**Hand-over after the visit: micro servo for a model and robot-kit brand**

The customer sells small model aircraft and desktop robot kits under its own name and has them made under contract. It wants a digital micro servo with metal gears, because its present plastic-geared ones strip in crashes. Volume is 100,000 a year. Our ex-works cost should stay under 4.50 dollars.

What it must do:
- 0.245 N m at stall on 4.8 V, which is 2.5 kg pulling sideways on a horn at 10 mm, and 0.08 N m held for long
- 60° in 0.12 s at 4.8 V, unloaded
- 90° each way, and back to centre within 1°
- run on 4.8 to 6 V from the receiver and draw no more than 1.2 A. Users will stall it at 6 V, and that must not break it.

What it must fit:
- the kits' tray opening, 23.2 × 12.2 mm, with at most 20 mm below the mounting face and 13 mm above it, shaft included
- rubber grommets with 4 mm necks, pushed in from the ends at 28 mm centres
- the brand's horns: 4.8 mm spline, 20 teeth, M2.5 screw
- a JR-pattern plug: three 0.64 mm pins at 2.54 mm, supply in the middle, rows 2.54 mm apart

Mass is 12.5 g at most, with lead and plug. It is used outdoors in dry weather, from -10 to 45 °C, in dust and cut grass. Nobody expects it to survive water.

We would build it ourselves. The works stamps, turns, mills, grinds, die-casts and heat-treats, moulds plastics, rubber and metal powder, hobs gears from module 0.3 upwards, and populates circuit boards. Motors, sensors, springs, bearings, fasteners and cable come from our regular suppliers.

# The design

## What the horn asks of the motor

60° in 0.12 s is 500°/s, or 83 rpm. The cost aim rules out a coreless motor, so I take a brushed iron-core one in a flat can of 8 × 10 × 11.5 mm. It gives 1.4 N mm at stall and 22,600 rpm at 4.8 V, and draws 1.2 A stalled at 6 V.

- Torque needs at least 245 / (1.4 × 0.77) = 227:1, if four greased meshes pass 77%.
- Speed allows at most 22,600 / 83.3 = 271:1.

The tooth counts below give 251:1. That is 1.4 × 251 × 0.77 = 271 N mm, and 0.111 s for 60°, which leaves 7% for gear drag. The first wheel has 42 teeth for this reason: with 46 the train would be 275:1 and take 0.122 s, which is 2 ms over the target.

At 6 V the motor's torque rises by a quarter, so the output can stall at 0.34 N m. Parts in the load path are judged at that figure too.

## Getting 251:1 into a 12.2 mm slot

A body of 22.5 × 11.5 mm leaves 0.35 mm a side in the opening. With 0.8 mm walls, the inside is 20.9 × 9.9 mm.

| Train | At the brief's limits | Result |
|---|---|---|
| Three stages, module 0.2 | at least 6.1:1 each; 61 teeth × 0.2 = 12.2 mm | wider than the 9.9 mm inside |
| Four stages, module 0.3, hobbed | at least 3.9:1 each; 39 teeth × 0.3 = 11.7 mm | wider than the 9.9 mm inside |
| Five stages, module 0.3 | an odd count puts the first wheel on the output's axis, 11.0 mm from the motor | needs a third axis |
| Four stages, module 0.2, last one 0.25 | largest wheel 9.84 mm | chosen |

The stages are 10:42, 10:48, 13:45 and 10:36. The last three share one centre distance of 5.82 mm, so all the wheels stack on two axes: a fixed 1 mm pin and the output's own axis. The motor stands 5.22 mm beyond the pin.

## Motor, sensor and board below the gears

The motor stands upright beside the potentiometer. Laid along the case, it needs 11.5 + 2.5 mm with its shaft. With the potentiometer's 8.1 mm that makes 22.1 mm, and only 20.9 is there.

The board lies flat beneath both, 19 × 9.5 mm. Upright between them, under the gear pin's boss, it would have about 9.5 × 11.5 mm, some three fifths of the area. Floor, board, motor and deck then end at 15.7 mm, and the mounting face comes at 18.2.

The 10 mm can is wider than the general inside width, so its pocket thins the side walls to 0.6 mm.

## Holding the output straight

The horn pulls 24.5 N at the spline's tip, 5.75 mm above the middle of the upper bearing. The last mesh pushes with 245 / 4.23 = 58 N. If both act together, the upper bearing takes 73 N and the lower support at most 43 N. At 6 V these become 101 and 60 N.

Above sits an MR85 ball bearing, 5 × 8 × 2 mm. A second one has no room, as the first wheel passes 0.7 mm from the lower shaft. So the potentiometer's hardened 1.6 mm shaft is the lower journal. It runs in a 1.9 mm long hole through the deck and its boss, which is cut open towards that wheel. Less its lead-in, pressure there is 60 / (1.6 × 1.75) = 21 MPa. A load towards the opening meets only the deck: 60 / (1.6 × 0.65) = 58 MPa, still to be tested. The shaft sees an estimated 600 MPa across its flats at the 4.8 V stall, still to be tested.

The second gear idles on the same shaft. A push on the horn sinks the output by 0.1 mm, and then runs through that gear's hub into the boss.

## Teeth that survive the last mesh

At the 4.8 V stall the output's teeth carry 54 N across 2.4 mm. Bending is about 54 / (2.4 × 0.25 × 0.37) = 243 MPa before stress raisers, far beyond acetal. Flank pressure is estimated at 1,740 MPa where a single tooth carries the load, and 2,050 at 6 V, so both gears are hardened steel, and this mesh is still to be tested.

Module 0.2 and 0.25 lie below our hobs. Moulding from metal powder forms the teeth, and also lets a pinion stand directly on its wheel with no run-out groove for a cutter. Pinions are shifted by +0.4 module against undercut.

## Centre and end stops

The potentiometer sits on the output itself, so it sees the horn's shaft and not the motor's. An acetal washer, tight in the gear and on the shaft's flats, removes lost motion between them.

A lug on the output meets two faces in the top cover at 98°, 8° beyond the travel. The potentiometer's 210° covers the 196° between stops. Contact is about 1.2 mm² at 4.4 mm radius: 47 MPa at the 4.8 V stall, about 65 at 6 V.

## Pieces and how they are made

| Piece | Material | Process and what it asks |
|---|---|---|
| Top, middle and bottom cases | PA6-GF30 | injection moulded; 0.5° draft outside; bearing seat bored, gear centres reamed |
| First, second, third gears | 42CrMo4 | metal injection moulded, reamed, hardened, oiled |
| Motor pinion | 42CrMo4 | the same but not hardened, so that the shaft's knurl bites |
| Output gear | stainless 420 | metal injection moulded, turned, tapped, hardened, ground; its spline stands in the open |
| Drive washer | acetal | injection moulded |
| Control board | FR4 | etched, populated, reflowed |
| Label | PET | die-cut |

At 100,000 a year the moulds are spread thinly. The reamed seats matter more than moulded accuracy: centres are only 0.02 mm over theory.

Bought: motor, potentiometer, bearing, 1 × 10 dowel, four 1 × 18 thread-forming screws, plug and lead.

## Lead and plug

Three 1.1 mm cores leave through a notch at the output end. A tongue on the middle case closes the gap there to 0.85 mm, so a tug meets this grip before the solder. The plug's collar is 2.5 mm thick, so plugs stand side by side in 2.54 mm rows. Motor and potentiometer pins go straight into the board, with no wires of their own.

## Order of assembly

1. Fit the potentiometer, then the motor with its pinion pressed on, from below.
2. Lay the board over the five pins and solder it. Solder the lead and fit the bottom cover.
3. Push in the dowel and stack the three greased gears.
4. Press the washer into the output gear and the bearing onto it, and push the gear onto the potentiometer's shaft at mid travel.
5. Slip on the top cover, drive the screws from below, apply the label.

Four screws open the gear space again; the bearing slips out of the cover and stays on the output.

## Check against the brief

| Target | Verdict |
|---|---|
| 0.245 N m at 4.8 V | to be tested; 0.271 on paper, with 77% assumed for the gears; the fuse, the current limiter's shunt, the bridge's transistors and the lead together may add at most 5 × (271 / 245 - 1) = 0.5 Ω to the motor's 5 |
| 0.08 N m for long | to be tested; about 0.28 A, 0.28² × 5 = 0.39 W of heat |
| 0.12 s for 60° | to be tested; 60 / (6 × 22,600 / 251) = 0.111 s on paper, before gear drag |
| 90° each way | met; stops at 98° |
| Centre within 1° | to be tested; the last mesh alone leaves nearly 0.5° of play |
| 4.8 to 6 V, 1.2 A | not shown yet; a current limiter on the board, set to 1.08 A and true within 10%, allows 1.08 × 1.1 + 0.01 = 1.198 A with the logic. That leaves 2 mA on an estimate, so the board needs a closer limiter, say within 5%. Without any limiter the stalled motor alone takes 1.2 A at 6 V, the logic adds about 10 mA, and a sudden reversal briefly draws more. Even the 10% one never acts below 1.08 × 0.9 = 0.97 A, and the 4.8 V stall takes only 4.8 / 5 = 0.96 A, but reversals get slower |
| Stall at 6 V | missed, as only firmware ends a lasting stall and the board still needs the fuse described below; to be tested besides: flanks, stops, the gear pin, the potentiometer's shaft at 600 × 1.4 = 840 MPa, the lower boss's open side, and the bearing's static rating against 101 N; if any of these fails, the controller must cap the duty at 4.8 / 6 = 80% there, which brings the loads back to the 4.8 V stall's |
| Opening 23.2 × 12.2 mm | met, 22.5 × 11.5; the end with the lead goes in first |
| 20 mm below, 13 mm above | met, 18.2 and 11.8, as long as the grommets' flanges lift the ears by no more than 1.2 |
| Grommets, horns, plug | horns and plug met: 4.8 mm spline, 20 teeth, M2.5; three contacts at 2.54 mm, supply in the middle, 2.5 mm thick. The 4 mm seats at 28 mm centres suit the grommets' necks, but the case leaves their flanges only 28 - 22.5 = 5.5 mm across; the brand must give their width and thickness |
| 12.5 g | not shown; 12 to 13 g estimated; to be weighed, and above 12.5 the steel wheels must get lightening holes, which save some 0.3 g, and a shorter lead must save the rest |
| -10 to 45 °C, dust | to be tested |
| No stripping in crashes | not shown; the gears are steel, but a blow on the horn must still be worked out through the last mesh and the stops, then tested |
| 4.50 dollars | not costed, which must be done before moulds are ordered; served by the iron-core motor, the single ball bearing and one-piece moulded gears |

Trade-offs:
- There is no shaft seal, only a 0.2 mm ring gap round the spline. This stays open: if the dust test finds grit in the bearing, the top cover must get a seal.
- Nothing holds the output up after it has been pushed down by its 0.1 mm.

One I don't accept: there is no fuse or thermal cut-out, only firmware that must cut the duty after about a second of a 7.2 W stall at 6 V. If it hangs, or a transistor shorts, the servo can burn a hand or catch fire, so the board must get a resettable fuse; tests must find a rating that passes a short stall and breaks a lasting one, and its resistance costs some torque.

The model that follows has neither this fuse nor the closer current limiter, and must get both before release.

design.py (build123d, millimetres) builds the pieces and their assembly, and ends with product, the parts list, where each made piece names the folder of its shop programs. Its other words: bodies: what moves as one, the first standing still; joins: how the copies of a body hold; joints: a tree, each at 0 in the pose drawn; stops: copies that meet at the end of a range; couples: gears, screws, belts and cables; cables: drawn only; order: each copy with the way it comes from, and how far; show: about six seconds of the product at work; yearly: how many are made in a year; spec: the ratings, loads, sizes and flows of such a product; drives: what moves each axis; tools: tool points with their payload.

FILE: design.py
"""Digital metal-gear micro servo, 9 g class: 4.8 to 6 V, 0.245 N m, 0.12 s for 60 degrees."""
import math
from collections import namedtuple

from build123d import *


# Case
LENGTH, WIDTH, CORNER_R = 22.5, 11.5, 1.0
EDGE_R, SEAM_BEVEL = 0.3, 0.1
WALL, DRAFT, ROOT_R, LEAD_IN = 0.8, 0.5, 0.2, 0.3
Z_SEAM, Z_DECK, Z_FLAT, Z_SHOULDER, Z_CAP = 3.8, 15.7, 21.5, 24.6, 26.1
X_OUT = -5.5
TOWER_D, CAP_D, SHAFT_HOLE = 11.4, 9.6, 5.2
LOBE_W, BOSS_W, Z_BOSS = 5.8, 2.4, 25.8
Z_EAR, EAR_T, EAR_SPAN = 18.2, 1.5, 32.0
SEAT_D, SEAT_PITCH, SEAT_MOUTH = 4.0, 28.0, 2.7  # open seats for servo grommets
EAR_RIB_L, EAR_RIB_W, EAR_RIB_H = 2.3, 1.5, 1.0
LABEL_X, LABEL_L, LABEL_W, LABEL_T, LABEL_R, LABEL_PLAY = 7.5, 5.4, 9.2, 0.1, 0.7, 0.1
PLAY, KEY_PLAY, PILOT_PLAY = 0.1, 0.05, 0.02  # beside moulded faces, beside those that locate, in close seats
ROOM_L, ROOM_W = LENGTH - 2 * WALL, WIDTH - 2 * WALL
TOWER_BORE, ROOF = 10.0, 0.9
RIM_W, RIM_H, RIM_GAP, DECK_RIB_W = 0.8, 0.7, 5.6, 0.6  # dust rim and ribs on the deck
LIP_W, LIP_H, SIDE_LIP_X, SIDE_LIP_L, END_LIP_L = 0.35, 0.55, -2.7, 10.4, 5.0  # stepped lower seam
Z_WINDOW, LEG_W = 7.0, 0.9  # partition

# Case screws: thread-forming, 1 x 18, from below
SCREW_X, SCREW_Y, SCREW_D, SCREW_L, HEAD_D, HEAD_H = 9.8, 4.3, 1.0, 18.0, 1.9, 0.8
SCREW_HOLE, PILOT_D, PILOT_DEPTH, POST_R, LEDGE_R = 1.2, 0.8, 4.0, 1.45, 2.1
HEAD_ROOM, Z_HEAD = 2.4, 1.0
SCREWS = [(sx * SCREW_X, sy * SCREW_Y) for sx in (-1, 1) for sy in (-1, 1)]

# Gear train, 251:1, 20 degree involute teeth, greased; the pinions are topped for a sound tip land
# Teeth this fine are under the smallest hob, so the gears are metal injection mouldings
Gear = namedtuple("Gear", "module teeth shift addendum", defaults=[1])
PRESSURE_ANGLE, BACKLASH, CENTRE_PLAY = 20, 0.01, 0.02
END_PLAY, WHEEL_GAP, HUB_H = 0.05, 0.35, 0.1  # each stack floats by three end plays, which leaves 0.15 between wheels at the least
MOTOR_PINION, FIRST_WHEEL = Gear(0.2, 10, 0.4, 0.9), Gear(0.2, 42, -0.4)
FIRST_PINION, SECOND_WHEEL = Gear(0.2, 10, 0.4, 0.9), Gear(0.2, 48, -0.4)
SECOND_PINION, THIRD_WHEEL = Gear(0.2, 13, 0.4, 0.95), Gear(0.2, 45, -0.4)
THIRD_PINION, OUTPUT_WHEEL = Gear(0.25, 10, 0.4, 0.95), Gear(0.25, 36, -0.2)
FIRST_FACE, SECOND_FACE, THIRD_FACE, OUTPUT_FACE = 0.6, 0.7, 1.0, 2.4
RUN, BREAK = 0.03, 0.1  # running play, broken edge
GREASE = "plastic-safe synthetic grease with PTFE, NLGI 2, -40 to 120 C"


def centres(pinion, wheel):
    return pinion.module * ((pinion.teeth + wheel.teeth) / 2 + pinion.shift + wheel.shift) + CENTRE_PLAY


def tip_d(gear):
    return gear.module * (gear.teeth + 2 * (gear.shift + gear.addendum))


def root_d(gear):
    return gear.module * (gear.teeth + 2 * (gear.shift - 1.25))


X_PIN = X_OUT + centres(THIRD_PINION, OUTPUT_WHEEL)
X_MOTOR = X_PIN + centres(MOTOR_PINION, FIRST_WHEEL)
Z_FIRST = Z_DECK + 0.2
Z_SECOND = Z_FIRST + FIRST_FACE + WHEEL_GAP
Z_THIRD = Z_SECOND + SECOND_FACE + WHEEL_GAP
Z_OUTPUT = Z_THIRD + THIRD_FACE + WHEEL_GAP
Z_PIN_BOSS = Z_OUTPUT + OUTPUT_FACE + HUB_H + END_PLAY
FIRST_LENGTH = Z_THIRD - END_PLAY - Z_FIRST
SECOND_LENGTH = Z_OUTPUT - END_PLAY - Z_SECOND
THIRD_LENGTH = Z_PIN_BOSS - END_PLAY - Z_THIRD
PIN_D, PIN_L, Z_PIN, PIN_BOSS_D = 1.0, 10.0, 13.8, 2.6  # hardened dowel ISO 8734 1 x 10, shut in between deck and cover
PIN_HOLE, Z_PIN_ROOF = PIN_D + PILOT_PLAY / 2, Z_PIN + PIN_L + LEAD_IN
BUSH_D, BUSH_END, Z_BUSH = 3.6, 0.4, Z_SECOND - END_PLAY  # the output's lower bearing and thrust face, on the deck

# Output gear: 4.8 mm, 20-tooth servo spline with an M2.5 horn screw thread
Z_TIP, SPLINE_D, SPLINE_ROOT, SPLINE_TEETH, SPLINE_LAND, SPLINE_CHAMFER = 30.0, 4.8, 4.3, 20, 0.2, 0.2
HORN_THREAD, HORN_PITCH, HORN_THREAD_L, HORN_SINK = 2.5, 0.45, 5.0, 3.2  # thread size and depth
HORN_CORE, HORN_CORE_DEPTH = 2.05, 6.5
BEARING_BORE, BEARING_D, BEARING_W, Z_BEARING = 5.0, 8.0, 2.0, 23.25  # ball bearing MR85
INNER_RING_D, OUTER_RING_BORE, RING_RELIEF = 5.8, 7.2, 0.1
JOURNAL_D, BEARING_SEAT = 5.005, 8.01  # k5 press in the inner ring, H7 slip over the outer ring
Z_BEARING_STOP = Z_BEARING + BEARING_W + END_PLAY
WASHER_D, WASHER_FLATS, WASHER_T = 6.4, 5.6, 1.0  # recess for the drive washer
RIM_PRESS, FLATS_PRESS = 0.02, 0.1  # its interference in the gear, on the rim that centres it and on the flats that drive it
SLOT_FLATS, CRUSH_R, CRUSH_PITCH, CRUSH_PRESS = 1.4, 0.15, 0.75, 0.08  # its slot, with four crush ribs on the flats of the shaft
TRAVEL, OVERTRAVEL = 90, 8  # each way: the controller's limit, and from there to the stops
STOP_W, STOP_REACH, STOP_BACK = 1.4, 4.9, 35  # the lug, and the angle from it to the back of a stop

# Motor, flat can 8 x 10 x 11.5 with a plastic brush cap and a knurled shaft
MOTOR_D, MOTOR_FLATS, MOTOR_L, MOTOR_SHAFT, MOTOR_SHAFT_L = 10.0, 8.0, 11.5, 1.0, 2.5
NOSE_D, NOSE_H, BRUSH_CAP_D, BRUSH_CAP_H, TAIL_D, TAIL_H = 3.0, 0.6, 7.8, 0.5, 2.6, 0.5
KNURL_D, KNURL_LAND, KNURL_L, KNURL_RIDGES = 1.03, 0.04, 1.0, 12
TAB_Y, TAB_W, TAB_T, TAB_L, TAB_HOLE = 3.4, 0.8, 0.2, 1.8, 1.1
Z_UNDER_DECK = Z_DECK - WALL
MOTOR_PINION_L = 1.7
Z_MOTOR_PINION = Z_UNDER_DECK + MOTOR_SHAFT_L - MOTOR_PINION_L

# Potentiometer with long board pins
POT_D, POT_FLAT, POT_H, POT_FLOAT, KEY_RIB_H = 8.6, 3.8, 3.2, 0.3, 2.4
POT_SHAFT, POT_FLATS, FLAT_RUN_OUT, Z_POT_TIP = 1.6, 1.2, 0.6, 23.0
LUG_Y, LUG_PITCH, LUG_W, LUG_T, LUG_PIN_W, LUG_PIN_L, LUG_HOLE = -3.6, 1.6, 1.0, 0.25, 0.5, 1.4, 0.8

# Control board
BOARD_L, BOARD_W, BOARD_T, BOARD_PLAY, BOARD_CORNER_R = 19.0, 9.5, 0.8, 0.2, 0.5
Z_BOARD = Z_UNDER_DECK - MOTOR_L - BOARD_PLAY - BOARD_T
TAIL_HOLE, LEAD_PAD_X = TAIL_D + 2 * BOARD_PLAY, -7.8

# Lead, three cores of 28 AWG, and its JR plug, for 0.64 square pins at 2.54 pitch in rows 2.54 apart
CORE_D = 1.1
NOTCH_W, LEAD_GRIP = 3.7, 0.85  # the gap that squeezes the lead
Z_LEAD = Z_BOARD - CORE_D / 2
PLUG_L, PLUG_W, PLUG_T, PLUG_KEY, COLLAR_L, COLLAR_W, COLLAR_T = 12.6, 7.6, 2.2, 0.4, 4.6, 8.0, 2.5
PLUG_PITCH, PLUG_PIN, PLUG_CELL, PLUG_NOSE, CONTACT_L, CONTACT_W, CONTACT_T = 2.54, 0.64, 1.6, 0.8, 9.5, 1.5, 0.15
PLUG_AT, PLUG_TURN = (-30.9, -43.5, PLUG_T / 2), 20

ON_BASE = (Align.CENTER, Align.CENTER, Align.MIN)
HANGING = (Align.CENTER, Align.CENTER, Align.MAX)


def level(z):
    return Plane.XY.offset(z)


def polar(r, angle):
    return r * math.cos(angle), r * math.sin(angle)


def top_edges(part):
    return part.edges().group_by(Axis.Z)[-1]


def teeth(gear):
    """Outline of an involute gear with round roots and a tooth on +X."""
    alpha, pitch = math.radians(PRESSURE_ANGLE), 2 * math.pi / gear.teeth
    r_pitch = gear.module * gear.teeth / 2
    r_base, r_root, r_tip = r_pitch * math.cos(alpha), root_d(gear) / 2, tip_d(gear) / 2
    thickness = gear.module * (math.pi / 2 + 2 * gear.shift * math.tan(alpha)) - BACKLASH

    def half_angle(r):
        roll = math.acos(min(r_base / r, 1))
        return thickness / (2 * r_pitch) + math.tan(alpha) - alpha - math.tan(roll) + roll

    r_start = max(r_base, r_root + gear.module / 4)
    radii = [r_start + (r_tip - r_start) * (k / 4) ** 1.5 for k in range(5)]
    with BuildSketch() as outline:
        with BuildLine():
            for k in range(gear.teeth):
                middle, foot = k * pitch, half_angle(r_start)
                for side in (-1, 1):
                    Spline([polar(r, middle + side * half_angle(r)) for r in radii])
                ThreePointArc([polar(r_tip, middle + side * half_angle(r_tip)) for side in (-1, 0, 1)])
                ThreePointArc(polar(r_start, middle + foot), polar(r_root, middle + pitch / 2), polar(r_start, middle + pitch - foot))
        make_face()
    return outline.sketch


def room_plan(inset=0.0, post_r=POST_R, end=LENGTH):
    """The inside of the case up to x = end, less the screw posts."""
    with BuildSketch() as plan:
        Rectangle(ROOM_L - 2 * inset, ROOM_W - 2 * inset)
        with Locations(SCREWS):
            Circle(post_r + inset, mode=Mode.SUBTRACT)
        with Locations((end, 0)):
            Rectangle(LENGTH, WIDTH, align=(Align.MIN, Align.CENTER), mode=Mode.SUBTRACT)
        fillet(plan.vertices(), 2 * ROOT_R)
    return plan.sketch


def pocket(plan, z_mouth, z_floor):
    """What a core leaves free: drafted, and rounded at its floor."""
    up = z_floor > z_mouth
    with BuildPart() as core:
        extrude(level(z_mouth) * plan, abs(z_floor - z_mouth), dir=(0, 0, 1 if up else -1), taper=DRAFT)
        fillet(core.edges().group_by(Axis.Z)[-1 if up else 0], ROOT_R)
    return core.part


def flatted(diameter, flats):
    """A circle with two flats that face along X."""
    with BuildSketch() as plan:
        Circle(diameter / 2)
        Rectangle(flats, 2 * diameter, mode=Mode.INTERSECT)
    return plan.sketch


def lip_plan(grow=0.0):
    """The lips of the lower seam, on the inner half of the walls."""
    with BuildSketch() as plan:
        with Locations([(SIDE_LIP_X, side * (ROOM_W + LIP_W) / 2) for side in (-1, 1)]):
            Rectangle(SIDE_LIP_L + 2 * grow, LIP_W + 2 * grow)
        with GridLocations(ROOM_L + LIP_W, 0, 2, 1):
            Rectangle(LIP_W + 2 * grow, END_LIP_L + 2 * grow)
    return plan.sketch


def lobe_plan(width):
    """From the output axis to a round end about the gear pin."""
    with BuildSketch() as plan:
        with Locations(((X_OUT + X_PIN) / 2, 0)):
            SlotCenterToCenter(X_PIN - X_OUT, width)
    return plan.sketch


def spread(height):
    """What the draft adds to a diameter over this height."""
    return 2 * height * math.tan(math.radians(DRAFT))


def make_top_cover(stock=0.0):
    """stock: what the moulding leaves for the boring head and the reamer, a side."""
    z_ceiling, z_tower_ceiling, r_seat = Z_FLAT - ROOF, Z_BEARING + PLAY, BEARING_SEAT / 2
    output_axis, output_section = Axis((X_OUT, 0, 0), (0, 0, 1)), Plane.XZ.shift_origin((X_OUT, 0, 0))
    with BuildPart() as cover:
        # Gear housing, drafted both ways from the parting under the ears
        with BuildSketch(level(Z_EAR)):
            RectangleRounded(LENGTH, WIDTH, CORNER_R)
        extrude(amount=Z_FLAT - Z_EAR, taper=DRAFT)
        extrude(cover.faces().sort_by(Axis.Z)[0], Z_EAR - Z_DECK, taper=DRAFT)
        fillet(top_edges(cover), EDGE_R)
        # Lobe over the third pinion, with the gear pin's boss on it
        extrude(level(Z_FLAT) * lobe_plan(LOBE_W), Z_SHOULDER - Z_FLAT, taper=DRAFT)
        fillet(cover.faces().filter_by(Plane.XY).sort_by(Axis.Z)[-2].inner_wires()[0].edges(), EDGE_R)
        fillet(top_edges(cover), EDGE_R)
        extrude(level(Z_SHOULDER) * lobe_plan(BOSS_W), Z_BOSS - Z_SHOULDER, taper=DRAFT)
        fillet(top_edges(cover), EDGE_R)
        # Tower and bearing cap
        with BuildPart() as tower:
            for diameter, foot, top in ((TOWER_D, z_ceiling, Z_SHOULDER), (CAP_D, Z_SHOULDER, Z_CAP)):
                with Locations(Location((X_OUT, 0, foot), (0, 0, 180))):
                    Cone(diameter / 2, (diameter - spread(top - foot)) / 2, top - foot, align=ON_BASE)
                fillet(top_edges(tower), EDGE_R)
        # Blend at the tower's foot, which runs out at the housing's rounded edge
        with BuildPart():
            with BuildSketch(output_section):
                with Locations((TOWER_D / 2 + EDGE_R - spread(ROOF), Z_FLAT + EDGE_R)):
                    Rectangle(2 * EDGE_R, 2 * EDGE_R, align=(Align.MAX, Align.MAX))
                    Circle(EDGE_R, mode=Mode.SUBTRACT)
            revolve(axis=output_axis)
            with BuildSketch(level(z_ceiling)):
                Rectangle(LENGTH - 2 * (EDGE_R + spread(Z_FLAT - Z_EAR)), WIDTH - 2 * (EDGE_R + spread(Z_FLAT - Z_EAR)))
            extrude(amount=2 * ROOF, mode=Mode.INTERSECT)
        # Ears with their open seats, and ribs flush with the sides
        with BuildPart() as ears:
            with BuildSketch(level(Z_EAR)):
                RectangleRounded(EAR_SPAN, WIDTH, CORNER_R)
            extrude(amount=EAR_T, taper=DRAFT)
            fillet(top_edges(ears), EDGE_R / 2)
            with BuildSketch(level(Z_EAR)):
                with GridLocations(0, WIDTH - EAR_RIB_W, 1, 2):
                    SlotOverall(LENGTH + 2 * EAR_RIB_L, EAR_RIB_W)
            extrude(amount=EAR_T + EAR_RIB_H, taper=DRAFT)
            fillet(top_edges(ears), EDGE_R)
            with BuildSketch(level(Z_EAR)):
                with GridLocations(SEAT_PITCH, 0, 2, 1):
                    Circle(SEAT_D / 2)
                with GridLocations(EAR_SPAN, 0, 2, 1):
                    Rectangle(SEAT_D / 2, SEAT_MOUTH)
            extrude(amount=EAR_T, mode=Mode.SUBTRACT)
        # Recess for the label
        with BuildSketch(level(Z_FLAT)):
            with Locations((LABEL_X, 0)):
                RectangleRounded(LABEL_L + 2 * LABEL_PLAY, LABEL_W + 2 * LABEL_PLAY, LABEL_R + LABEL_PLAY)
        extrude(amount=-LABEL_T, mode=Mode.SUBTRACT)
        # Room for the gears
        add(pocket(room_plan(), Z_DECK, z_ceiling), mode=Mode.SUBTRACT)
        add(pocket(lobe_plan(LOBE_W - 2 * WALL), z_ceiling, z_tower_ceiling), mode=Mode.SUBTRACT)
        with Locations((X_OUT, 0, Z_DECK)):
            Cone((TOWER_BORE + spread(z_tower_ceiling - Z_DECK)) / 2, TOWER_BORE / 2, z_tower_ceiling - Z_DECK, align=ON_BASE, mode=Mode.SUBTRACT)
        # Fine-bored slip seat for the MR85 bearing, with a lead-in and a shoulder that clears the inner ring
        with BuildSketch(output_section):
            Polygon((0, z_tower_ceiling), (r_seat + ROOT_R, z_tower_ceiling), (r_seat - stock, z_tower_ceiling + ROOT_R + stock), (r_seat - stock, Z_BEARING_STOP),
                    (OUTER_RING_BORE / 2, Z_BEARING_STOP), (OUTER_RING_BORE / 2, Z_BEARING_STOP + RING_RELIEF), (SHAFT_HOLE / 2, Z_BEARING_STOP + RING_RELIEF),
                    (SHAFT_HOLE / 2, Z_CAP), (0, Z_CAP), align=None)
        revolve(axis=output_axis, mode=Mode.SUBTRACT)
        # Two stops beyond the ends of the travel, which let the bearing pass
        with BuildPart():
            with BuildSketch(level(Z_PIN_BOSS).shift_origin((X_OUT, 0, Z_PIN_BOSS))):
                for side in (-1, 1):
                    corners = [(r_seat / 2, side * STOP_W / 2), (TOWER_BORE, side * STOP_W / 2), *(polar(r, side * math.radians(STOP_BACK)) for r in (TOWER_BORE, r_seat / 2))]
                    with Locations(Rot(0, 0, 180 + side * (TRAVEL + OVERTRAVEL))):
                        Polygon(corners[::side], align=None)
                Circle(TOWER_BORE / 2 + ROOT_R, mode=Mode.INTERSECT)
            extrude(amount=z_tower_ceiling + ROOT_R - Z_PIN_BOSS)
            with Locations(Location((X_OUT, 0, Z_PIN_BOSS), (180, 0, 0))):
                CounterSinkHole(r_seat + PILOT_PLAY, r_seat + ROOT_R, counter_sink_angle=90)
        # The gear pin's boss
        with Locations((X_PIN, 0, Z_PIN_BOSS)):
            Cylinder(PIN_BOSS_D / 2, z_tower_ceiling - Z_PIN_BOSS, align=ON_BASE)
        # Holes for the gear pin and the screws, with lead-ins
        with Locations(Location((X_PIN, 0, Z_PIN_BOSS), (180, 0, 0))):
            CounterSinkHole(PIN_HOLE / 2 - stock, PIN_D / 2 + BREAK, Z_PIN_ROOF - Z_PIN_BOSS, 60)
        with Locations([Location((x, y, Z_DECK), (180, 0, 0)) for x, y in SCREWS]):
            CounterSinkHole(PILOT_D / 2, SCREW_HOLE / 2, PILOT_DEPTH, 60)
    return cover.part


def make_middle_case(stock=0.0):
    """stock: what the moulding leaves for the reamers, a side."""
    depth = Z_UNDER_DECK - Z_SEAM
    slack = PLAY + spread(depth)
    x_partition = X_MOTOR - (MOTOR_FLATS + slack) / 2 - WALL / 2
    x_key_rib = X_OUT + POT_FLAT + KEY_PLAY + WALL / 2
    with BuildPart() as case:
        # Shell, bevelled at both seams
        with BuildSketch(level(Z_SEAM + SEAM_BEVEL)):
            RectangleRounded(LENGTH, WIDTH, CORNER_R)
        extrude(amount=Z_DECK - Z_SEAM - SEAM_BEVEL, taper=DRAFT)
        chamfer(top_edges(case), SEAM_BEVEL)
        extrude(case.faces().sort_by(Axis.Z)[0], SEAM_BEVEL, taper=45)
        # Rim that locates the top cover, with ribs to the lower bearing
        with BuildPart() as rim:
            extrude(level(Z_DECK) * room_plan(KEY_PLAY), RIM_H)
            chamfer(top_edges(rim), ROOT_R)
            with BuildSketch(level(Z_DECK)):
                add(room_plan(KEY_PLAY + RIM_W))
                with Locations((X_PIN, 0)):
                    Rectangle(RIM_GAP, WIDTH)
                with Locations((X_OUT, 0)):
                    Rectangle(DECK_RIB_W, WIDTH, mode=Mode.SUBTRACT)
                    Rectangle(WIDTH, DECK_RIB_W, align=(Align.MAX, Align.CENTER), mode=Mode.SUBTRACT)
            extrude(amount=RIM_H, mode=Mode.SUBTRACT)
        # The first gear's thrust pad
        with Locations((X_PIN, 0, Z_DECK)):
            Cylinder(PIN_BOSS_D / 2, Z_FIRST - END_PLAY - Z_DECK, align=ON_BASE)
        # Lower bearing, open toward the first wheel: it carries the potentiometer's shaft, and its top takes a push on the output
        with BuildSketch(level(Z_DECK).shift_origin((X_OUT, 0, Z_DECK))):
            Circle(BUSH_D / 2)
            with Locations((BUSH_END, 0)):
                Rectangle(BUSH_D, BUSH_D, align=(Align.MIN, Align.CENTER), mode=Mode.SUBTRACT)
        extrude(amount=Z_BUSH - Z_DECK)
        # Bay for the potentiometer
        add(pocket(room_plan(end=x_partition - WALL / 2), Z_SEAM, Z_UNDER_DECK), mode=Mode.SUBTRACT)
        # Rib that keys the potentiometer, and the gear pin's boss
        with BuildSketch(level(Z_UNDER_DECK)):
            with Locations((x_key_rib, 0)):
                Rectangle(WALL, ROOM_W)
            with Locations((X_PIN, 0)):
                Rectangle(PIN_BOSS_D, PIN_BOSS_D)
        extrude(amount=-KEY_RIB_H)
        # Pocket for the motor, cored out beside the partition
        with BuildSketch(mode=Mode.PRIVATE) as bay:
            add(flatted(MOTOR_D + slack, MOTOR_FLATS + slack))
            Rectangle((MOTOR_FLATS + slack) / 2, ROOM_W, align=(Align.MAX, Align.CENTER))
            fillet(bay.vertices().group_by(Axis.X)[0], 2 * ROOT_R)
        extrude(level(Z_SEAM) * Pos(X_MOTOR, 0) * bay.sketch, depth, taper=DRAFT, mode=Mode.SUBTRACT)
        # Window in the partition; its legs reach down and hold the board on the bottom cover's ledges
        with BuildSketch(level(Z_SEAM)):
            with Locations((x_partition, 0)):
                Rectangle(4 * WALL, ROOM_W - 2 * LEG_W)
        extrude(amount=Z_WINDOW - Z_SEAM, taper=DRAFT, mode=Mode.SUBTRACT)
        with Locations([(x_partition, side * (ROOM_W - LEG_W) / 2, Z_SEAM) for side in (-1, 1)]):
            Box(WALL, LEG_W, Z_SEAM - Z_BOARD - BOARD_T, align=HANGING)
        # Lips of the lower seam
        extrude(level(Z_SEAM) * lip_plan(), LIP_H, dir=(0, 0, -1))
        # Tongue that pinches the lead
        with Locations(((WALL - LENGTH) / 2, 0, Z_SEAM + SEAM_BEVEL)):
            Box(WALL, NOTCH_W - 2 * PLAY, Z_SEAM + SEAM_BEVEL - Z_LEAD - LEAD_GRIP / 2, align=HANGING)
        # The three seats in the deck, reamed in one jig
        with Locations(Location((X_OUT, 0, Z_UNDER_DECK), (180, 0, 0))):
            CounterSinkHole((POT_SHAFT + RUN) / 2 - stock, POT_SHAFT / 2 + BREAK, Z_BUSH - Z_UNDER_DECK, 60)
        with Locations(Location((X_MOTOR, 0, Z_UNDER_DECK), (180, 0, 0))):
            CounterSinkHole((NOSE_D + PILOT_PLAY) / 2 - stock, NOSE_D / 2 + 2 * BREAK, 2 * WALL, 60)
        with Locations((X_PIN, 0, Z_FIRST - END_PLAY)):
            CounterSinkHole(PIN_HOLE / 2 - stock, PIN_D / 2 + BREAK, Z_FIRST - END_PLAY - Z_PIN, 60)
        # Screw holes; the two beside the motor open into its pocket
        with BuildSketch(level(Z_SEAM)):
            with Locations(SCREWS):
                Circle((SCREW_HOLE + spread(Z_DECK - Z_SEAM)) / 2)
        extrude(amount=Z_DECK - Z_SEAM, taper=DRAFT, mode=Mode.SUBTRACT)
        with BuildSketch(level(Z_SEAM)):
            with Locations([Location((SCREW_X, side * SCREW_Y), side * 45) for side in (-1, 1)]):
                Rectangle(POST_R, SCREW_HOLE, align=(Align.MAX, Align.CENTER))
        extrude(amount=depth, taper=DRAFT, mode=Mode.SUBTRACT)
    return case.part


def make_bottom_cover():
    with BuildPart() as cover:
        with BuildSketch(level(Z_SEAM)):
            RectangleRounded(LENGTH, WIDTH, CORNER_R)
        extrude(amount=Z_SEAM, dir=(0, 0, -1), taper=DRAFT)
        fillet(cover.edges().group_by(Axis.Z)[0], EDGE_R)
        # Room for the board, which lies on a ledge round each post
        extrude(level(Z_SEAM) * room_plan(), Z_SEAM - Z_BOARD, dir=(0, 0, -1), mode=Mode.SUBTRACT)
        add(pocket(room_plan(post_r=LEDGE_R), Z_BOARD, WALL), mode=Mode.SUBTRACT)
        # Lead-in for the board on the posts, and the rebate for the lips
        with BuildPart(mode=Mode.SUBTRACT):
            with Locations((0, 0, Z_SEAM)):
                Box(ROOM_L, ROOM_W, LEAD_IN, align=HANGING)
                with Locations(SCREWS):
                    Cone(POST_R, POST_R - LEAD_IN, LEAD_IN, align=HANGING, mode=Mode.SUBTRACT)
        extrude(level(Z_SEAM) * lip_plan(PLAY), LIP_H + PLAY, dir=(0, 0, -1), mode=Mode.SUBTRACT)
        # Notch for the lead
        with Locations(((WALL - LENGTH) / 2, 0, Z_LEAD - LEAD_GRIP / 2)):
            Box(2 * WALL, NOTCH_W, Z_SEAM, align=ON_BASE, mode=Mode.SUBTRACT)
        # Corner recesses for the screw heads
        with BuildSketch():
            with Locations([(x + math.copysign(HEAD_ROOM / 2, x), y + math.copysign(HEAD_ROOM / 2, y)) for x, y in SCREWS]):
                RectangleRounded(2 * HEAD_ROOM, 2 * HEAD_ROOM, HEAD_ROOM / 2)
        extrude(amount=Z_HEAD, mode=Mode.SUBTRACT)
        with Locations([(x, y, Z_SEAM) for x, y in SCREWS]):
            Hole(SCREW_HOLE / 2)
    return cover.part


def make_label():
    with BuildPart() as label:
        with BuildSketch():
            RectangleRounded(LABEL_L, LABEL_W, LABEL_R)
        extrude(amount=LABEL_T)
    return label.part


def compound_gear(wheel, face, pinion, length, shaft, turn):
    """A wheel with its pinion on top, reamed to run on the shaft; a plain hub end takes the thrust. The wheel has a gap on +X, and the pinion is turned into mesh."""
    with BuildPart() as gear:
        extrude(Rot(0, 0, 180 / wheel.teeth) * teeth(wheel), face)
        extrude(level(face) * Rot(0, 0, turn) * teeth(pinion), length - HUB_H - face)
        with Locations((0, 0, length)):
            Cylinder((root_d(pinion) - RUN) / 2, HUB_H, align=HANGING)
        with Locations(Location((0, 0, 0), (180, 0, 0))):
            CounterSinkHole((shaft + RUN) / 2, (shaft + RUN) / 2 + BREAK, counter_sink_angle=90)
    return gear.part


def make_first_gear():
    return compound_gear(FIRST_WHEEL, FIRST_FACE, FIRST_PINION, FIRST_LENGTH, PIN_D, 180)


def make_second_gear():
    """It idles on the round part of the potentiometer's shaft."""
    return compound_gear(SECOND_WHEEL, SECOND_FACE, SECOND_PINION, SECOND_LENGTH, POT_SHAFT, 180 / SECOND_PINION.teeth)


def make_third_gear():
    return compound_gear(THIRD_WHEEL, THIRD_FACE, THIRD_PINION, THIRD_LENGTH, PIN_D, 180 / THIRD_PINION.teeth)


def make_motor_pinion():
    """Reamed to the shaft's size, so that only the knurl's ridges bite and the thin hub stays elastic."""
    with BuildPart() as pinion:
        extrude(teeth(MOTOR_PINION), MOTOR_PINION_L)
        with Locations(Location((0, 0, 0), (180, 0, 0))):
            CounterSinkHole(MOTOR_SHAFT / 2, MOTOR_SHAFT / 2 + BREAK, counter_sink_angle=90)
    return pinion.part


def make_output_gear():
    height, shoulder = Z_TIP - Z_OUTPUT, Z_BEARING - Z_OUTPUT
    spline_start = shoulder + BEARING_W
    with BuildPart() as gear:
        with BuildSketch(level(spline_start)):
            Circle(SPLINE_D / 2)
            with PolarLocations(SPLINE_ROOT / 2, SPLINE_TEETH):
                groove = SPLINE_D - SPLINE_ROOT
                Polygon((0, SPLINE_LAND / 2), (0, -SPLINE_LAND / 2), (groove, -groove), (groove, groove), align=None, mode=Mode.SUBTRACT)
        extrude(amount=height - spline_start)
        with BuildSketch(Plane.XZ):
            with Locations(Location((SPLINE_D / 2, height), 45)):
                Rectangle(SPLINE_CHAMFER * math.sqrt(2), 4 * SPLINE_CHAMFER)
        revolve(axis=Axis.Z, mode=Mode.SUBTRACT)
        # Wheel, stop lug, shoulder, journal and the washer's recess
        extrude(teeth(OUTPUT_WHEEL), OUTPUT_FACE)
        with BuildSketch(level(OUTPUT_FACE)):
            Rectangle(STOP_REACH, STOP_W, align=(Align.MAX, Align.CENTER))
            Circle(STOP_REACH, mode=Mode.INTERSECT)
        extrude(amount=shoulder - PLAY - OUTPUT_FACE)
        Cylinder(INNER_RING_D / 2, shoulder, align=ON_BASE)
        Cylinder(JOURNAL_D / 2, spline_start, align=ON_BASE)
        extrude(flatted(WASHER_D, WASHER_FLATS), WASHER_T, mode=Mode.SUBTRACT)
        # Thread for the horn screw, and the close socket in which the potentiometer's shaft steadies the gear
        with Locations((0, 0, height)):
            CounterSinkHole(HORN_THREAD / 2, HORN_SINK / 2, HORN_THREAD_L, 90)
            Hole(HORN_CORE / 2, HORN_CORE_DEPTH)
        extrude(flatted(POT_SHAFT + PILOT_PLAY, POT_FLATS + PILOT_PLAY), height - HORN_CORE_DEPTH, mode=Mode.SUBTRACT)
        with Locations(Location((0, 0, WASHER_T), (180, 0, 0))):
            CounterSinkHole(POT_FLATS / 2 - BREAK, POT_SHAFT / 2 + BREAK, WALL, 90)
    return gear.part


def make_drive_washer():
    """Tight on the gear's flats, and by crush ribs on the potentiometer's, so that the feedback has no backlash. It clears the shaft's round lands,
    which leaves side loads to the steel socket. It is the thrust washer too."""
    with BuildPart() as washer:
        extrude(flatted(WASHER_D + RIM_PRESS, WASHER_FLATS + FLATS_PRESS), WASHER_T)
        chamfer(top_edges(washer), 2 * BREAK)
        extrude(flatted(POT_SHAFT + PLAY, SLOT_FLATS), WASHER_T, mode=Mode.SUBTRACT)
        with GridLocations(POT_FLATS - CRUSH_PRESS + 2 * CRUSH_R, CRUSH_PITCH, 2, 2):
            Cylinder(CRUSH_R, WASHER_T, align=ON_BASE)
    return washer.part


def make_gear_pin():
    with BuildPart() as pin:
        Cylinder(PIN_D / 2, PIN_L, align=ON_BASE)
        chamfer(pin.edges().filter_by(GeomType.CIRCLE), BREAK)
    return pin.part


def make_case_screw():
    with BuildPart() as screw:
        Cylinder(HEAD_D / 2, HEAD_H, align=ON_BASE)
        fillet(top_edges(screw), 0.4 * HEAD_H)
        Cylinder(SCREW_D / 2, SCREW_L, align=HANGING)
        chamfer(screw.edges().group_by(Axis.Z)[0], SCREW_D / 3)
        with BuildSketch(level(HEAD_H)):
            Rectangle(0.6 * HEAD_D, 0.15 * HEAD_D)
            Rectangle(0.15 * HEAD_D, 0.6 * HEAD_D)
        extrude(amount=-0.6 * HEAD_H, mode=Mode.SUBTRACT)
    return screw.part


def make_bearing_inner_ring():
    with BuildPart() as ring:
        Cylinder(INNER_RING_D / 2, BEARING_W, align=ON_BASE)
        Hole(BEARING_BORE / 2)
    return ring.part


def make_bearing_outer_ring():
    """With its balls and cage, which stand back from the faces."""
    with BuildPart() as ring:
        Cylinder(BEARING_D / 2, BEARING_W, align=ON_BASE)
        chamfer(ring.edges().filter_by(GeomType.CIRCLE), BREAK)
        Hole((INNER_RING_D + RUN) / 2)
        with Locations((0, 0, 0), (0, 0, BEARING_W)):
            Cylinder(OUTER_RING_BORE / 2, 4 * BREAK, mode=Mode.SUBTRACT)
    return ring.part


def pointed_pin(width, length):
    """Outline of a flat solder pin that hangs from the origin."""
    with BuildSketch() as pin:
        Rectangle(width, length, align=(Align.CENTER, Align.MAX))
        chamfer(pin.vertices().group_by(Axis.Y)[0], width / 3)
    return pin.sketch


def make_motor():
    """The tail bearing is open, so that an anvil backs the shaft while the pinion is pressed on."""
    with BuildPart() as motor:
        extrude(flatted(MOTOR_D, MOTOR_FLATS), BRUSH_CAP_H - MOTOR_L)
        fillet(top_edges(motor), EDGE_R)
        Cylinder(NOSE_D / 2, NOSE_H, align=ON_BASE)
        with Locations((0, 0, -MOTOR_L)):
            Cylinder(BRUSH_CAP_D / 2, BRUSH_CAP_H, align=ON_BASE)
            Cylinder(TAIL_D / 2, TAIL_H, align=HANGING)
        for side in (-1, 1):
            extrude(Pos(0, side * TAB_Y, -MOTOR_L) * (Plane.XZ * pointed_pin(TAB_W, TAB_L)), TAB_T / 2, both=True)
        Hole((MOTOR_SHAFT + RUN) / 2)
    return motor.part


def make_motor_shaft():
    """A plain pilot at the tip leads the pinion onto the knurl."""
    with BuildPart() as shaft:
        with Locations((0, 0, MOTOR_SHAFT_L)):
            Cylinder(MOTOR_SHAFT / 2, MOTOR_SHAFT_L + MOTOR_L + TAIL_H, align=HANGING)
        chamfer(top_edges(shaft), BREAK)
        with BuildSketch(level(MOTOR_SHAFT_L - MOTOR_PINION_L + 2 * BREAK)):
            with PolarLocations(MOTOR_SHAFT / 2, KNURL_RIDGES):
                Rectangle(BREAK, KNURL_LAND)
            Circle(KNURL_D / 2, mode=Mode.INTERSECT)
        extrude(amount=KNURL_L)
    return shaft.part


def make_potentiometer():
    """Its shaft centres it in the deck, and the shoulders of its pins stand on the board. The rotor floats further than the output can sink."""
    drop = Z_UNDER_DECK - Z_BOARD - BOARD_T
    with BuildPart() as pot:
        with BuildSketch():
            Circle(POT_D / 2)
            with Locations((POT_FLAT, 0)):
                Rectangle(POT_D, POT_D, align=(Align.MIN, Align.CENTER), mode=Mode.SUBTRACT)
        extrude(amount=-POT_H)
        chamfer(top_edges(pot), EDGE_R)
        with BuildSketch(Plane.XZ.shift_origin((0, 0, -drop)).offset(-LUG_Y)):
            with GridLocations(LUG_PITCH, 0, 3, 1):
                Rectangle(LUG_W, drop - POT_H, align=(Align.CENTER, Align.MIN))
                add(pointed_pin(LUG_PIN_W, LUG_PIN_L))
        extrude(amount=LUG_T / 2, both=True)
        Hole((POT_SHAFT + RUN) / 2, POT_H - WALL)
    return pot.part


def make_potentiometer_shaft():
    """The flats run out in a radius."""
    z_foot, z_tip, z_flats = WALL + POT_FLOAT - POT_H, Z_POT_TIP - Z_UNDER_DECK, Z_OUTPUT - FLAT_RUN_OUT - PLAY - Z_UNDER_DECK
    with BuildPart() as shaft:
        with BuildSketch(level(z_foot)):
            Circle(POT_SHAFT / 2)
        extrude(amount=z_tip - z_foot)
        chamfer(top_edges(shaft), LEAD_IN)
        with BuildSketch(Plane.XZ.shift_origin((0, 0, z_flats))):
            with GridLocations(POT_FLATS + POT_SHAFT, 0, 2, 1):
                RectangleRounded(POT_SHAFT, z_tip, FLAT_RUN_OUT, align=(Align.CENTER, Align.MIN))
        extrude(amount=POT_SHAFT, both=True, mode=Mode.SUBTRACT)
    return shaft.part


def board_plan():
    """The board's outline, clear of the walls and screw posts all round."""
    with BuildSketch() as plan:
        Rectangle(BOARD_L, BOARD_W)
        with Locations(SCREWS):
            Circle(POST_R + BOARD_PLAY, mode=Mode.SUBTRACT)
        fillet(plan.vertices(), BOARD_CORNER_R)
    return plan.sketch


def make_control_board():
    with BuildPart() as board:
        extrude(board_plan(), BOARD_T)
        with Locations((X_MOTOR, 0)):
            Hole(TAIL_HOLE / 2)
        with Locations([(X_MOTOR, side * TAB_Y) for side in (-1, 1)]):
            Hole(TAB_HOLE / 2)
        with Locations([(X_OUT + k * LUG_PITCH, LUG_Y) for k in (-1, 0, 1)]):
            Hole(LUG_HOLE / 2)
    return board.part


def make_plug_shell():
    """Along +X from its nose. The two chamfers on top key it, and the collar steps up on that face only."""
    with BuildPart() as shell:
        with BuildSketch(Plane.YZ) as section:
            Rectangle(PLUG_W, PLUG_T)
            chamfer(section.vertices().group_by(Axis.Y)[-1], PLUG_KEY)
        extrude(amount=PLUG_L - COLLAR_L)
        chamfer(shell.edges().group_by(Axis.X)[0], BREAK)
        with Locations((PLUG_L, 0, -PLUG_T / 2)):
            Box(COLLAR_L, COLLAR_W, COLLAR_T, align=(Align.MAX, Align.CENTER, Align.MIN))
        chamfer(top_edges(shell).sort_by(Axis.X)[:-1], 2 * BREAK)
        # Arrow sunk in the collar, at the supply contact
        with BuildSketch(level(COLLAR_T - PLUG_T / 2)):
            with Locations((PLUG_L - COLLAR_L / 2, 0)):
                Polygon((-1.6, 0), (-0.4, -0.6), (-0.4, -0.2), (1.6, -0.2), (1.6, 0.2), (-0.4, 0.2), (-0.4, 0.6), align=None)
        extrude(amount=-BREAK, mode=Mode.SUBTRACT)
        # Cells for the contacts, and mouths for the pins
        with BuildSketch(Plane.YZ.offset(PLUG_NOSE)):
            with GridLocations(PLUG_PITCH, 0, 3, 1):
                Rectangle(PLUG_CELL, PLUG_CELL)
        extrude(amount=PLUG_L, mode=Mode.SUBTRACT)
        with BuildSketch(Plane.YZ):
            with GridLocations(PLUG_PITCH, 0, 3, 1):
                Rectangle(PLUG_PIN + 4 * BREAK, PLUG_PIN + 4 * BREAK)
        extrude(amount=PLUG_NOSE, mode=Mode.SUBTRACT)
    return shell.part


def make_plug_contact():
    """A box socket for the pin, and a crimp barrel for the core."""
    with BuildPart() as contact:
        with BuildSketch(Plane.YZ):
            Rectangle(CONTACT_W, CONTACT_W)
        extrude(amount=CONTACT_L / 2)
        with BuildSketch(Plane.YZ.offset(CONTACT_L / 2)):
            Circle(CORE_D / 2 + CONTACT_T)
        extrude(amount=CONTACT_L / 2)
        with BuildSketch(Plane.YZ):
            Rectangle(PLUG_PIN, PLUG_PIN)
        extrude(amount=CONTACT_L / 2, mode=Mode.SUBTRACT)
        with BuildSketch(Plane.YZ.offset(CONTACT_L)):
            Circle(CORE_D / 2)
        extrude(amount=CONTACT_T - CONTACT_L / 2, mode=Mode.SUBTRACT)
    return contact.part

PLUG = Location(PLUG_AT, (0, 0, PLUG_TURN))

if __name__ == "__main__":
    case_screw, plug_contact = make_case_screw(), make_plug_contact()
    assembly = Compound(children=[
        Location((0, 0, 0)) * make_middle_case(),  # Middle case-1
        Location((0, 0, 0)) * make_top_cover(),  # Top cover-1
        Location((0, 0, 0)) * make_bottom_cover(),  # Bottom cover-1
        *[Location((x, y, Z_HEAD), (180, 0, 0)) * case_screw for x, y in SCREWS],  # Case screw
        Location((LABEL_X, 0, Z_FLAT - LABEL_T)) * make_label(),  # Label-1
        Location((X_MOTOR, 0, Z_UNDER_DECK)) * make_motor(),  # Motor-1
        Location((X_MOTOR, 0, Z_UNDER_DECK)) * make_motor_shaft(),  # Motor shaft-1
        Location((X_MOTOR, 0, Z_MOTOR_PINION)) * make_motor_pinion(),  # Motor pinion-1
        Location((X_PIN, 0, Z_PIN)) * make_gear_pin(),  # Gear pin-1
        Location((X_PIN, 0, Z_FIRST)) * make_first_gear(),  # First gear-1
        Location((X_OUT, 0, Z_SECOND)) * make_second_gear(),  # Second gear-1
        Location((X_PIN, 0, Z_THIRD)) * make_third_gear(),  # Third gear-1
        Location((X_OUT, 0, Z_OUTPUT)) * make_output_gear(),  # Output gear-1
        Location((X_OUT, 0, Z_OUTPUT)) * make_drive_washer(),  # Drive washer-1
        Location((X_OUT, 0, Z_BEARING)) * make_bearing_inner_ring(),  # Bearing inner ring-1
        Location((X_OUT, 0, Z_BEARING)) * make_bearing_outer_ring(),  # Bearing outer ring-1
        Location((X_OUT, 0, Z_UNDER_DECK)) * make_potentiometer(),  # Potentiometer-1
        Location((X_OUT, 0, Z_UNDER_DECK)) * make_potentiometer_shaft(),  # Potentiometer shaft-1
        Location((0, 0, Z_BOARD)) * make_control_board(),  # Control board-1
        PLUG * make_plug_shell(),  # Plug shell-1
        *[PLUG * Location((PLUG_NOSE, k * PLUG_PITCH, 0)) * plug_contact for k in (-1, 0, 1)],  # Plug contact
    ])

COILS = [(-17.5, 0.1, 1.8), (-22.2, -0.3, 2), (-26.8, -2.7, 2.5), (-29, -6.8, 5), (-26.9, -11.3, 10), (-21.2, -14.2, 15), (-14.8, -15.2, 16), (-10.9, -14.8, 12),
         (-11, -14.3, 6), (-14.5, -15.1, 1.8), (-19.9, -16.9, 1), (-25.2, -18.4, 3), (-27.8, -20.4, 8), (-25.5, -22.6, 13.2), (-19.8, -23.6, 16), (-14.5, -23.8, 14),
         (-12.6, -23.4, 8.6), (-14.6, -23.6, 3.2), (-19.4, -24.2, 0.9), (-24.8, -25.1, 2.2), (-28, -26.6, 6.7), (-26.8, -27.7, 12.2), (-21.9, -27.9, 15.8), (-16.3, -27.7, 15.2),
         (-13.3, -27.7, 10.3), (-13.9, -28.4, 4.6), (-17.6, -29.6, 1.2), (-22.6, -30.3, 1.5), (-26.6, -30.7, 5), (-26.6, -31.9, 10.2), (-22.5, -33.4, 14.2), (-17.3, -35, 13.8),
         (-14.6, -36.7, 7.8)]


def lead_core(k):
    """Core k (-1 ground, 0 supply, 1 signal) of the flat ribbon, from its pad to its contact."""
    plug_way = Vector(-1, 0, 0).rotate(Axis.Z, PLUG_TURN)
    mouth, crimp = ((PLUG * Location((x, k * PLUG_PITCH, 0))).position for x in (PLUG_L, PLUG_NOSE + CONTACT_L / 2 + CONTACT_T))
    middle = [Vector(-LENGTH / 2, 0, Z_LEAD), *map(Vector, COILS), (PLUG * Location((PLUG_L, 0, 0))).position]
    points = [(Vector(x, k * CORE_D, Z_LEAD), Vector(-1, 0, 0)) for x in (LEAD_PAD_X, -LENGTH / 2 - WALL)]
    for before, here, after in zip(middle, middle[1:], middle[2:]):
        way = ((after - here).normalized() + (here - before).normalized()).normalized()
        across = (Vector(0, 1, 0) - way * way.Y).normalized()
        points.append((here + across * (k * CORE_D), way))
    return [["case", list(at), list(way)] for at, way in [*points, (mouth, plug_way), (crimp, plug_way)]]


def hinge(name, x, z, **more):
    return {"name": name, "type": "hinge", "on": "case", "moves": name, "at": [x, 0, z], "axis": [0, 0, 1], **more}


def put(*copies, way=1, travel=15, **more):
    return {"put": list(copies), "from": [0, 0, way], "travel": travel, **more}


CASE_PLASTIC = {"material": "PA6-GF30", "finish": "#141416 plastic"}
STEEL = {"material": "alloy steel 42CrMo4", "finish": "steel"}
MOTOR = "DC motor 8 x 10 x 12, iron core, metal brushes, knurled 1 mm shaft, 6 V 1.2 A stalled, 1.4 mN m and 22600 rpm at 4.8 V"
POTENTIOMETER = "rotary potentiometer 8.6 mm, 5 kOhm linear, 210 degrees, hardened 1.6 mm shaft, long board pins"
BEARING = "ball bearing MR85 5x8x2"
PLUG_NAME = "JR servo plug, 3 contacts at 2.54 mm, 6 V 3 A"
STALL_TORQUE = 0.245

product = {
    "name": "Digital metal-gear micro servo",
    "yearly": 100000,
    "pieces": {
        "Top cover": {"folder": "top_cover", **CASE_PLASTIC},
        "Middle case": {"folder": "middle_case", **CASE_PLASTIC},
        "Bottom cover": {"folder": "bottom_cover", **CASE_PLASTIC},
        "Label": {"folder": "label", "material": "PET", "finish": "#24388f plastic"},
        "Motor pinion": {"folder": "motor_pinion", **STEEL},
        "First gear": {"folder": "first_gear", **STEEL},
        "Second gear": {"folder": "second_gear", **STEEL},
        "Third gear": {"folder": "third_gear", **STEEL},
        "Output gear": {"folder": "output_gear", "material": "stainless steel 420", "finish": "#d9d5bf stainless steel"},
        "Drive washer": {"folder": "drive_washer", "material": "acetal (POM)", "finish": "white plastic"},
        "Control board": {"folder": "control_board", "material": "FR4", "finish": "green plastic"},
        "Case screw": {"bought": f"TAPPING {SCREW_D:g}x{SCREW_L:g}"},
        "Gear pin": {"bought": "hardened dowel pin ISO 8734, 1 m6 x 10", "material": "bearing steel 100Cr6", "finish": "steel", "grams": 0.06},
        "Bearing inner ring": {"bought": BEARING, "material": "bearing steel 100Cr6", "finish": "steel", "grams": 0.08},
        "Bearing outer ring": {"bought": BEARING, "material": "bearing steel 100Cr6", "finish": "steel", "grams": 0.18},
        "Motor": {"bought": MOTOR, "material": "steel", "finish": "zinc steel", "grams": 3.3},
        "Motor shaft": {"bought": MOTOR, "material": "steel", "finish": "steel", "grams": 0.09},
        "Potentiometer": {"bought": POTENTIOMETER, "material": "PBT-GF30", "finish": "#2f9e57 plastic", "grams": 0.35},
        "Potentiometer shaft": {"bought": POTENTIOMETER, "material": "stainless steel 420", "finish": "steel", "grams": 0.12},
        "Plug shell": {"bought": PLUG_NAME, "material": "PBT-GF30", "finish": "#1c1f1c plastic", "grams": 0.2},
        "Plug contact": {"bought": PLUG_NAME, "material": "phosphor bronze", "finish": "gold", "grams": 0.05},
    },
    "bodies": {
        "case": ["Middle case-1"],
        "output": ["Output gear-1", "Drive washer-1", "Bearing inner ring-1", "Potentiometer shaft-1"],
        "third gear": ["Third gear-1"],
        "second gear": ["Second gear-1"],
        "first gear": ["First gear-1"],
        "rotor": ["Motor shaft-1", "Motor pinion-1"],
    },
    "joins": [
        ["Motor pinion-1", "Motor shaft-1", "press"],
        ["Bearing inner ring-1", "Output gear-1", "press"],
        ["Drive washer-1", "Output gear-1", "press"],
        ["Drive washer-1", "Potentiometer shaft-1", "press"],
        ["Motor-1", "Middle case-1", "glue"],
        ["Potentiometer-1", "Middle case-1", "glue"],
        ["Motor-1", "Control board-1", "solder"],
        ["Potentiometer-1", "Control board-1", "solder"],
        ["Label-1", "Top cover-1", "glue"],
    ],
    "joints": [
        hinge("output", X_OUT, Z_BEARING + BEARING_W / 2, range=[-TRAVEL, TRAVEL]),  # in the ball bearing above, and by the potentiometer's shaft in the deck below
        hinge("third gear", X_PIN, Z_THIRD + THIRD_LENGTH / 2),
        hinge("second gear", X_OUT, Z_SECOND + SECOND_LENGTH / 2),  # it idles on the potentiometer's shaft, which turns with the output
        hinge("first gear", X_PIN, Z_FIRST + FIRST_LENGTH / 2),
        hinge("rotor", X_MOTOR, Z_UNDER_DECK),
    ],
    "stops": [{"joint": "output", "at": end, "between": ["Output gear-1", "Top cover-1"]} for end in (-TRAVEL - OVERTRAVEL, TRAVEL + OVERTRAVEL)],
    "couples": [
        {"follows": "third gear", "drive": "output", "ratio": -OUTPUT_WHEEL.teeth / THIRD_PINION.teeth, "between": ["Third gear-1", "Output gear-1"]},
        {"follows": "second gear", "drive": "third gear", "ratio": -THIRD_WHEEL.teeth / SECOND_PINION.teeth, "between": ["Second gear-1", "Third gear-1"]},
        {"follows": "first gear", "drive": "second gear", "ratio": -SECOND_WHEEL.teeth / FIRST_PINION.teeth, "between": ["First gear-1", "Second gear-1"]},
        {"follows": "rotor", "drive": "first gear", "ratio": -FIRST_WHEEL.teeth / MOTOR_PINION.teeth, "between": ["Motor pinion-1", "First gear-1"]},
    ],
    "drives": [{"joint": "output", "by": ["Motor-1", "Motor shaft-1"], "rated": 0.08, "peak": STALL_TORQUE, "speed": 540, "brake": False}],
    "tools": [{"on": "Output gear-1", "at": [X_OUT, 0, Z_TIP], "payload_kg": 2.5}],  # truly a stalling pull at 10 mm on the user's horn; a third of it lasts
    # Rails: VIN, 4.8 to 6 V and 1.2 A stalled, from the receiver by the red and brown cores; +3V3, 10 mA, from the board's regulator.
    # Motor: H-bridge Q1 to Q4 on VIN, by its two tabs soldered into the board, with a current limiter at 1.08 A, true within 10%. After a second of stall the controller cuts the duty to a third.
    # Potentiometer: +3V3, wiper and ground by its three pins soldered into the board, to the controller's converter.
    # Command pulse: orange core, to the controller's timer input. There is no brake and no stop button.
    "cables": [{"d": CORE_D, "finish": f"{colour} plastic", "through": lead_core(k)} for k, colour in ((-1, "#4a1a14"), (0, "#d0141c"), (1, "#f07a28"))],
    "order": [
        {"put": ["Middle case-1"]},
        put("Potentiometer-1", "Potentiometer shaft-1", way=-1, travel=22, grease=GREASE),  # in the deck's bearing, and none on the track
        {"group": "motor", "steps": [{"put": ["Motor-1", "Motor shaft-1"]}, put("Motor pinion-1")]},  # the shaft's tail stands on an anvil, and a flat ram stops on its tip
        put("@motor", way=-1, travel=20),
        put("Control board-1", way=-1),  # straight over the five pins and up to the legs, then soldered from its open side
        put("Plug shell-1", "Plug contact-1", "Plug contact-2", "Plug contact-3"),  # it comes crimped on the lead, which is now soldered to the board
        put("Bottom cover-1", way=-1),
        put("Gear pin-1"),
        *[put(gear, grease=GREASE) for gear in ("First gear-1", "Second gear-1", "Third gear-1")],  # 10 mg each, on bore, end faces and teeth
        {"group": "output", "steps": [{"put": ["Output gear-1"]}, put("Drive washer-1", way=-1), put("Bearing inner ring-1", "Bearing outer ring-1")]},  # pressed by the inner ring
        put("@output", grease=GREASE),  # on teeth, washer and outer ring; lug and potentiometer at mid travel
        put("Top cover-1", travel=18),  # it slips over bearing and pin without force
        put(*[f"Case screw-{n}" for n in range(1, len(SCREWS) + 1)], way=-1, travel=22),
        put("Label-1"),
    ],
    "show": [{"move": {"output": angle}, "seconds": seconds} for angle, seconds in ((40, 0.8), (-40, 1.2), (TRAVEL, 1.5), (-TRAVEL, 1.8), (0, 1))],
    "spec": {
        "grams": 12.5,
        "volts": 6,
        "watts": 7.2,
        "work": [{"drive": "rotor", "by": "motor", "out": "output", "travel": 2 * TRAVEL, "newtons": 1000 * STALL_TORQUE, "rated": 1.4}],
        "loads": [{"joint": "output", "newton_metres": STALL_TORQUE}, {"on": "Output gear-1", "newtons": 100 * STALL_TORQUE, "way": [0, 1, 0], "at": [X_OUT, 0, Z_TIP]}],
        "mates": [["Output gear-1", f"M{HORN_THREAD}"]],
    },
}
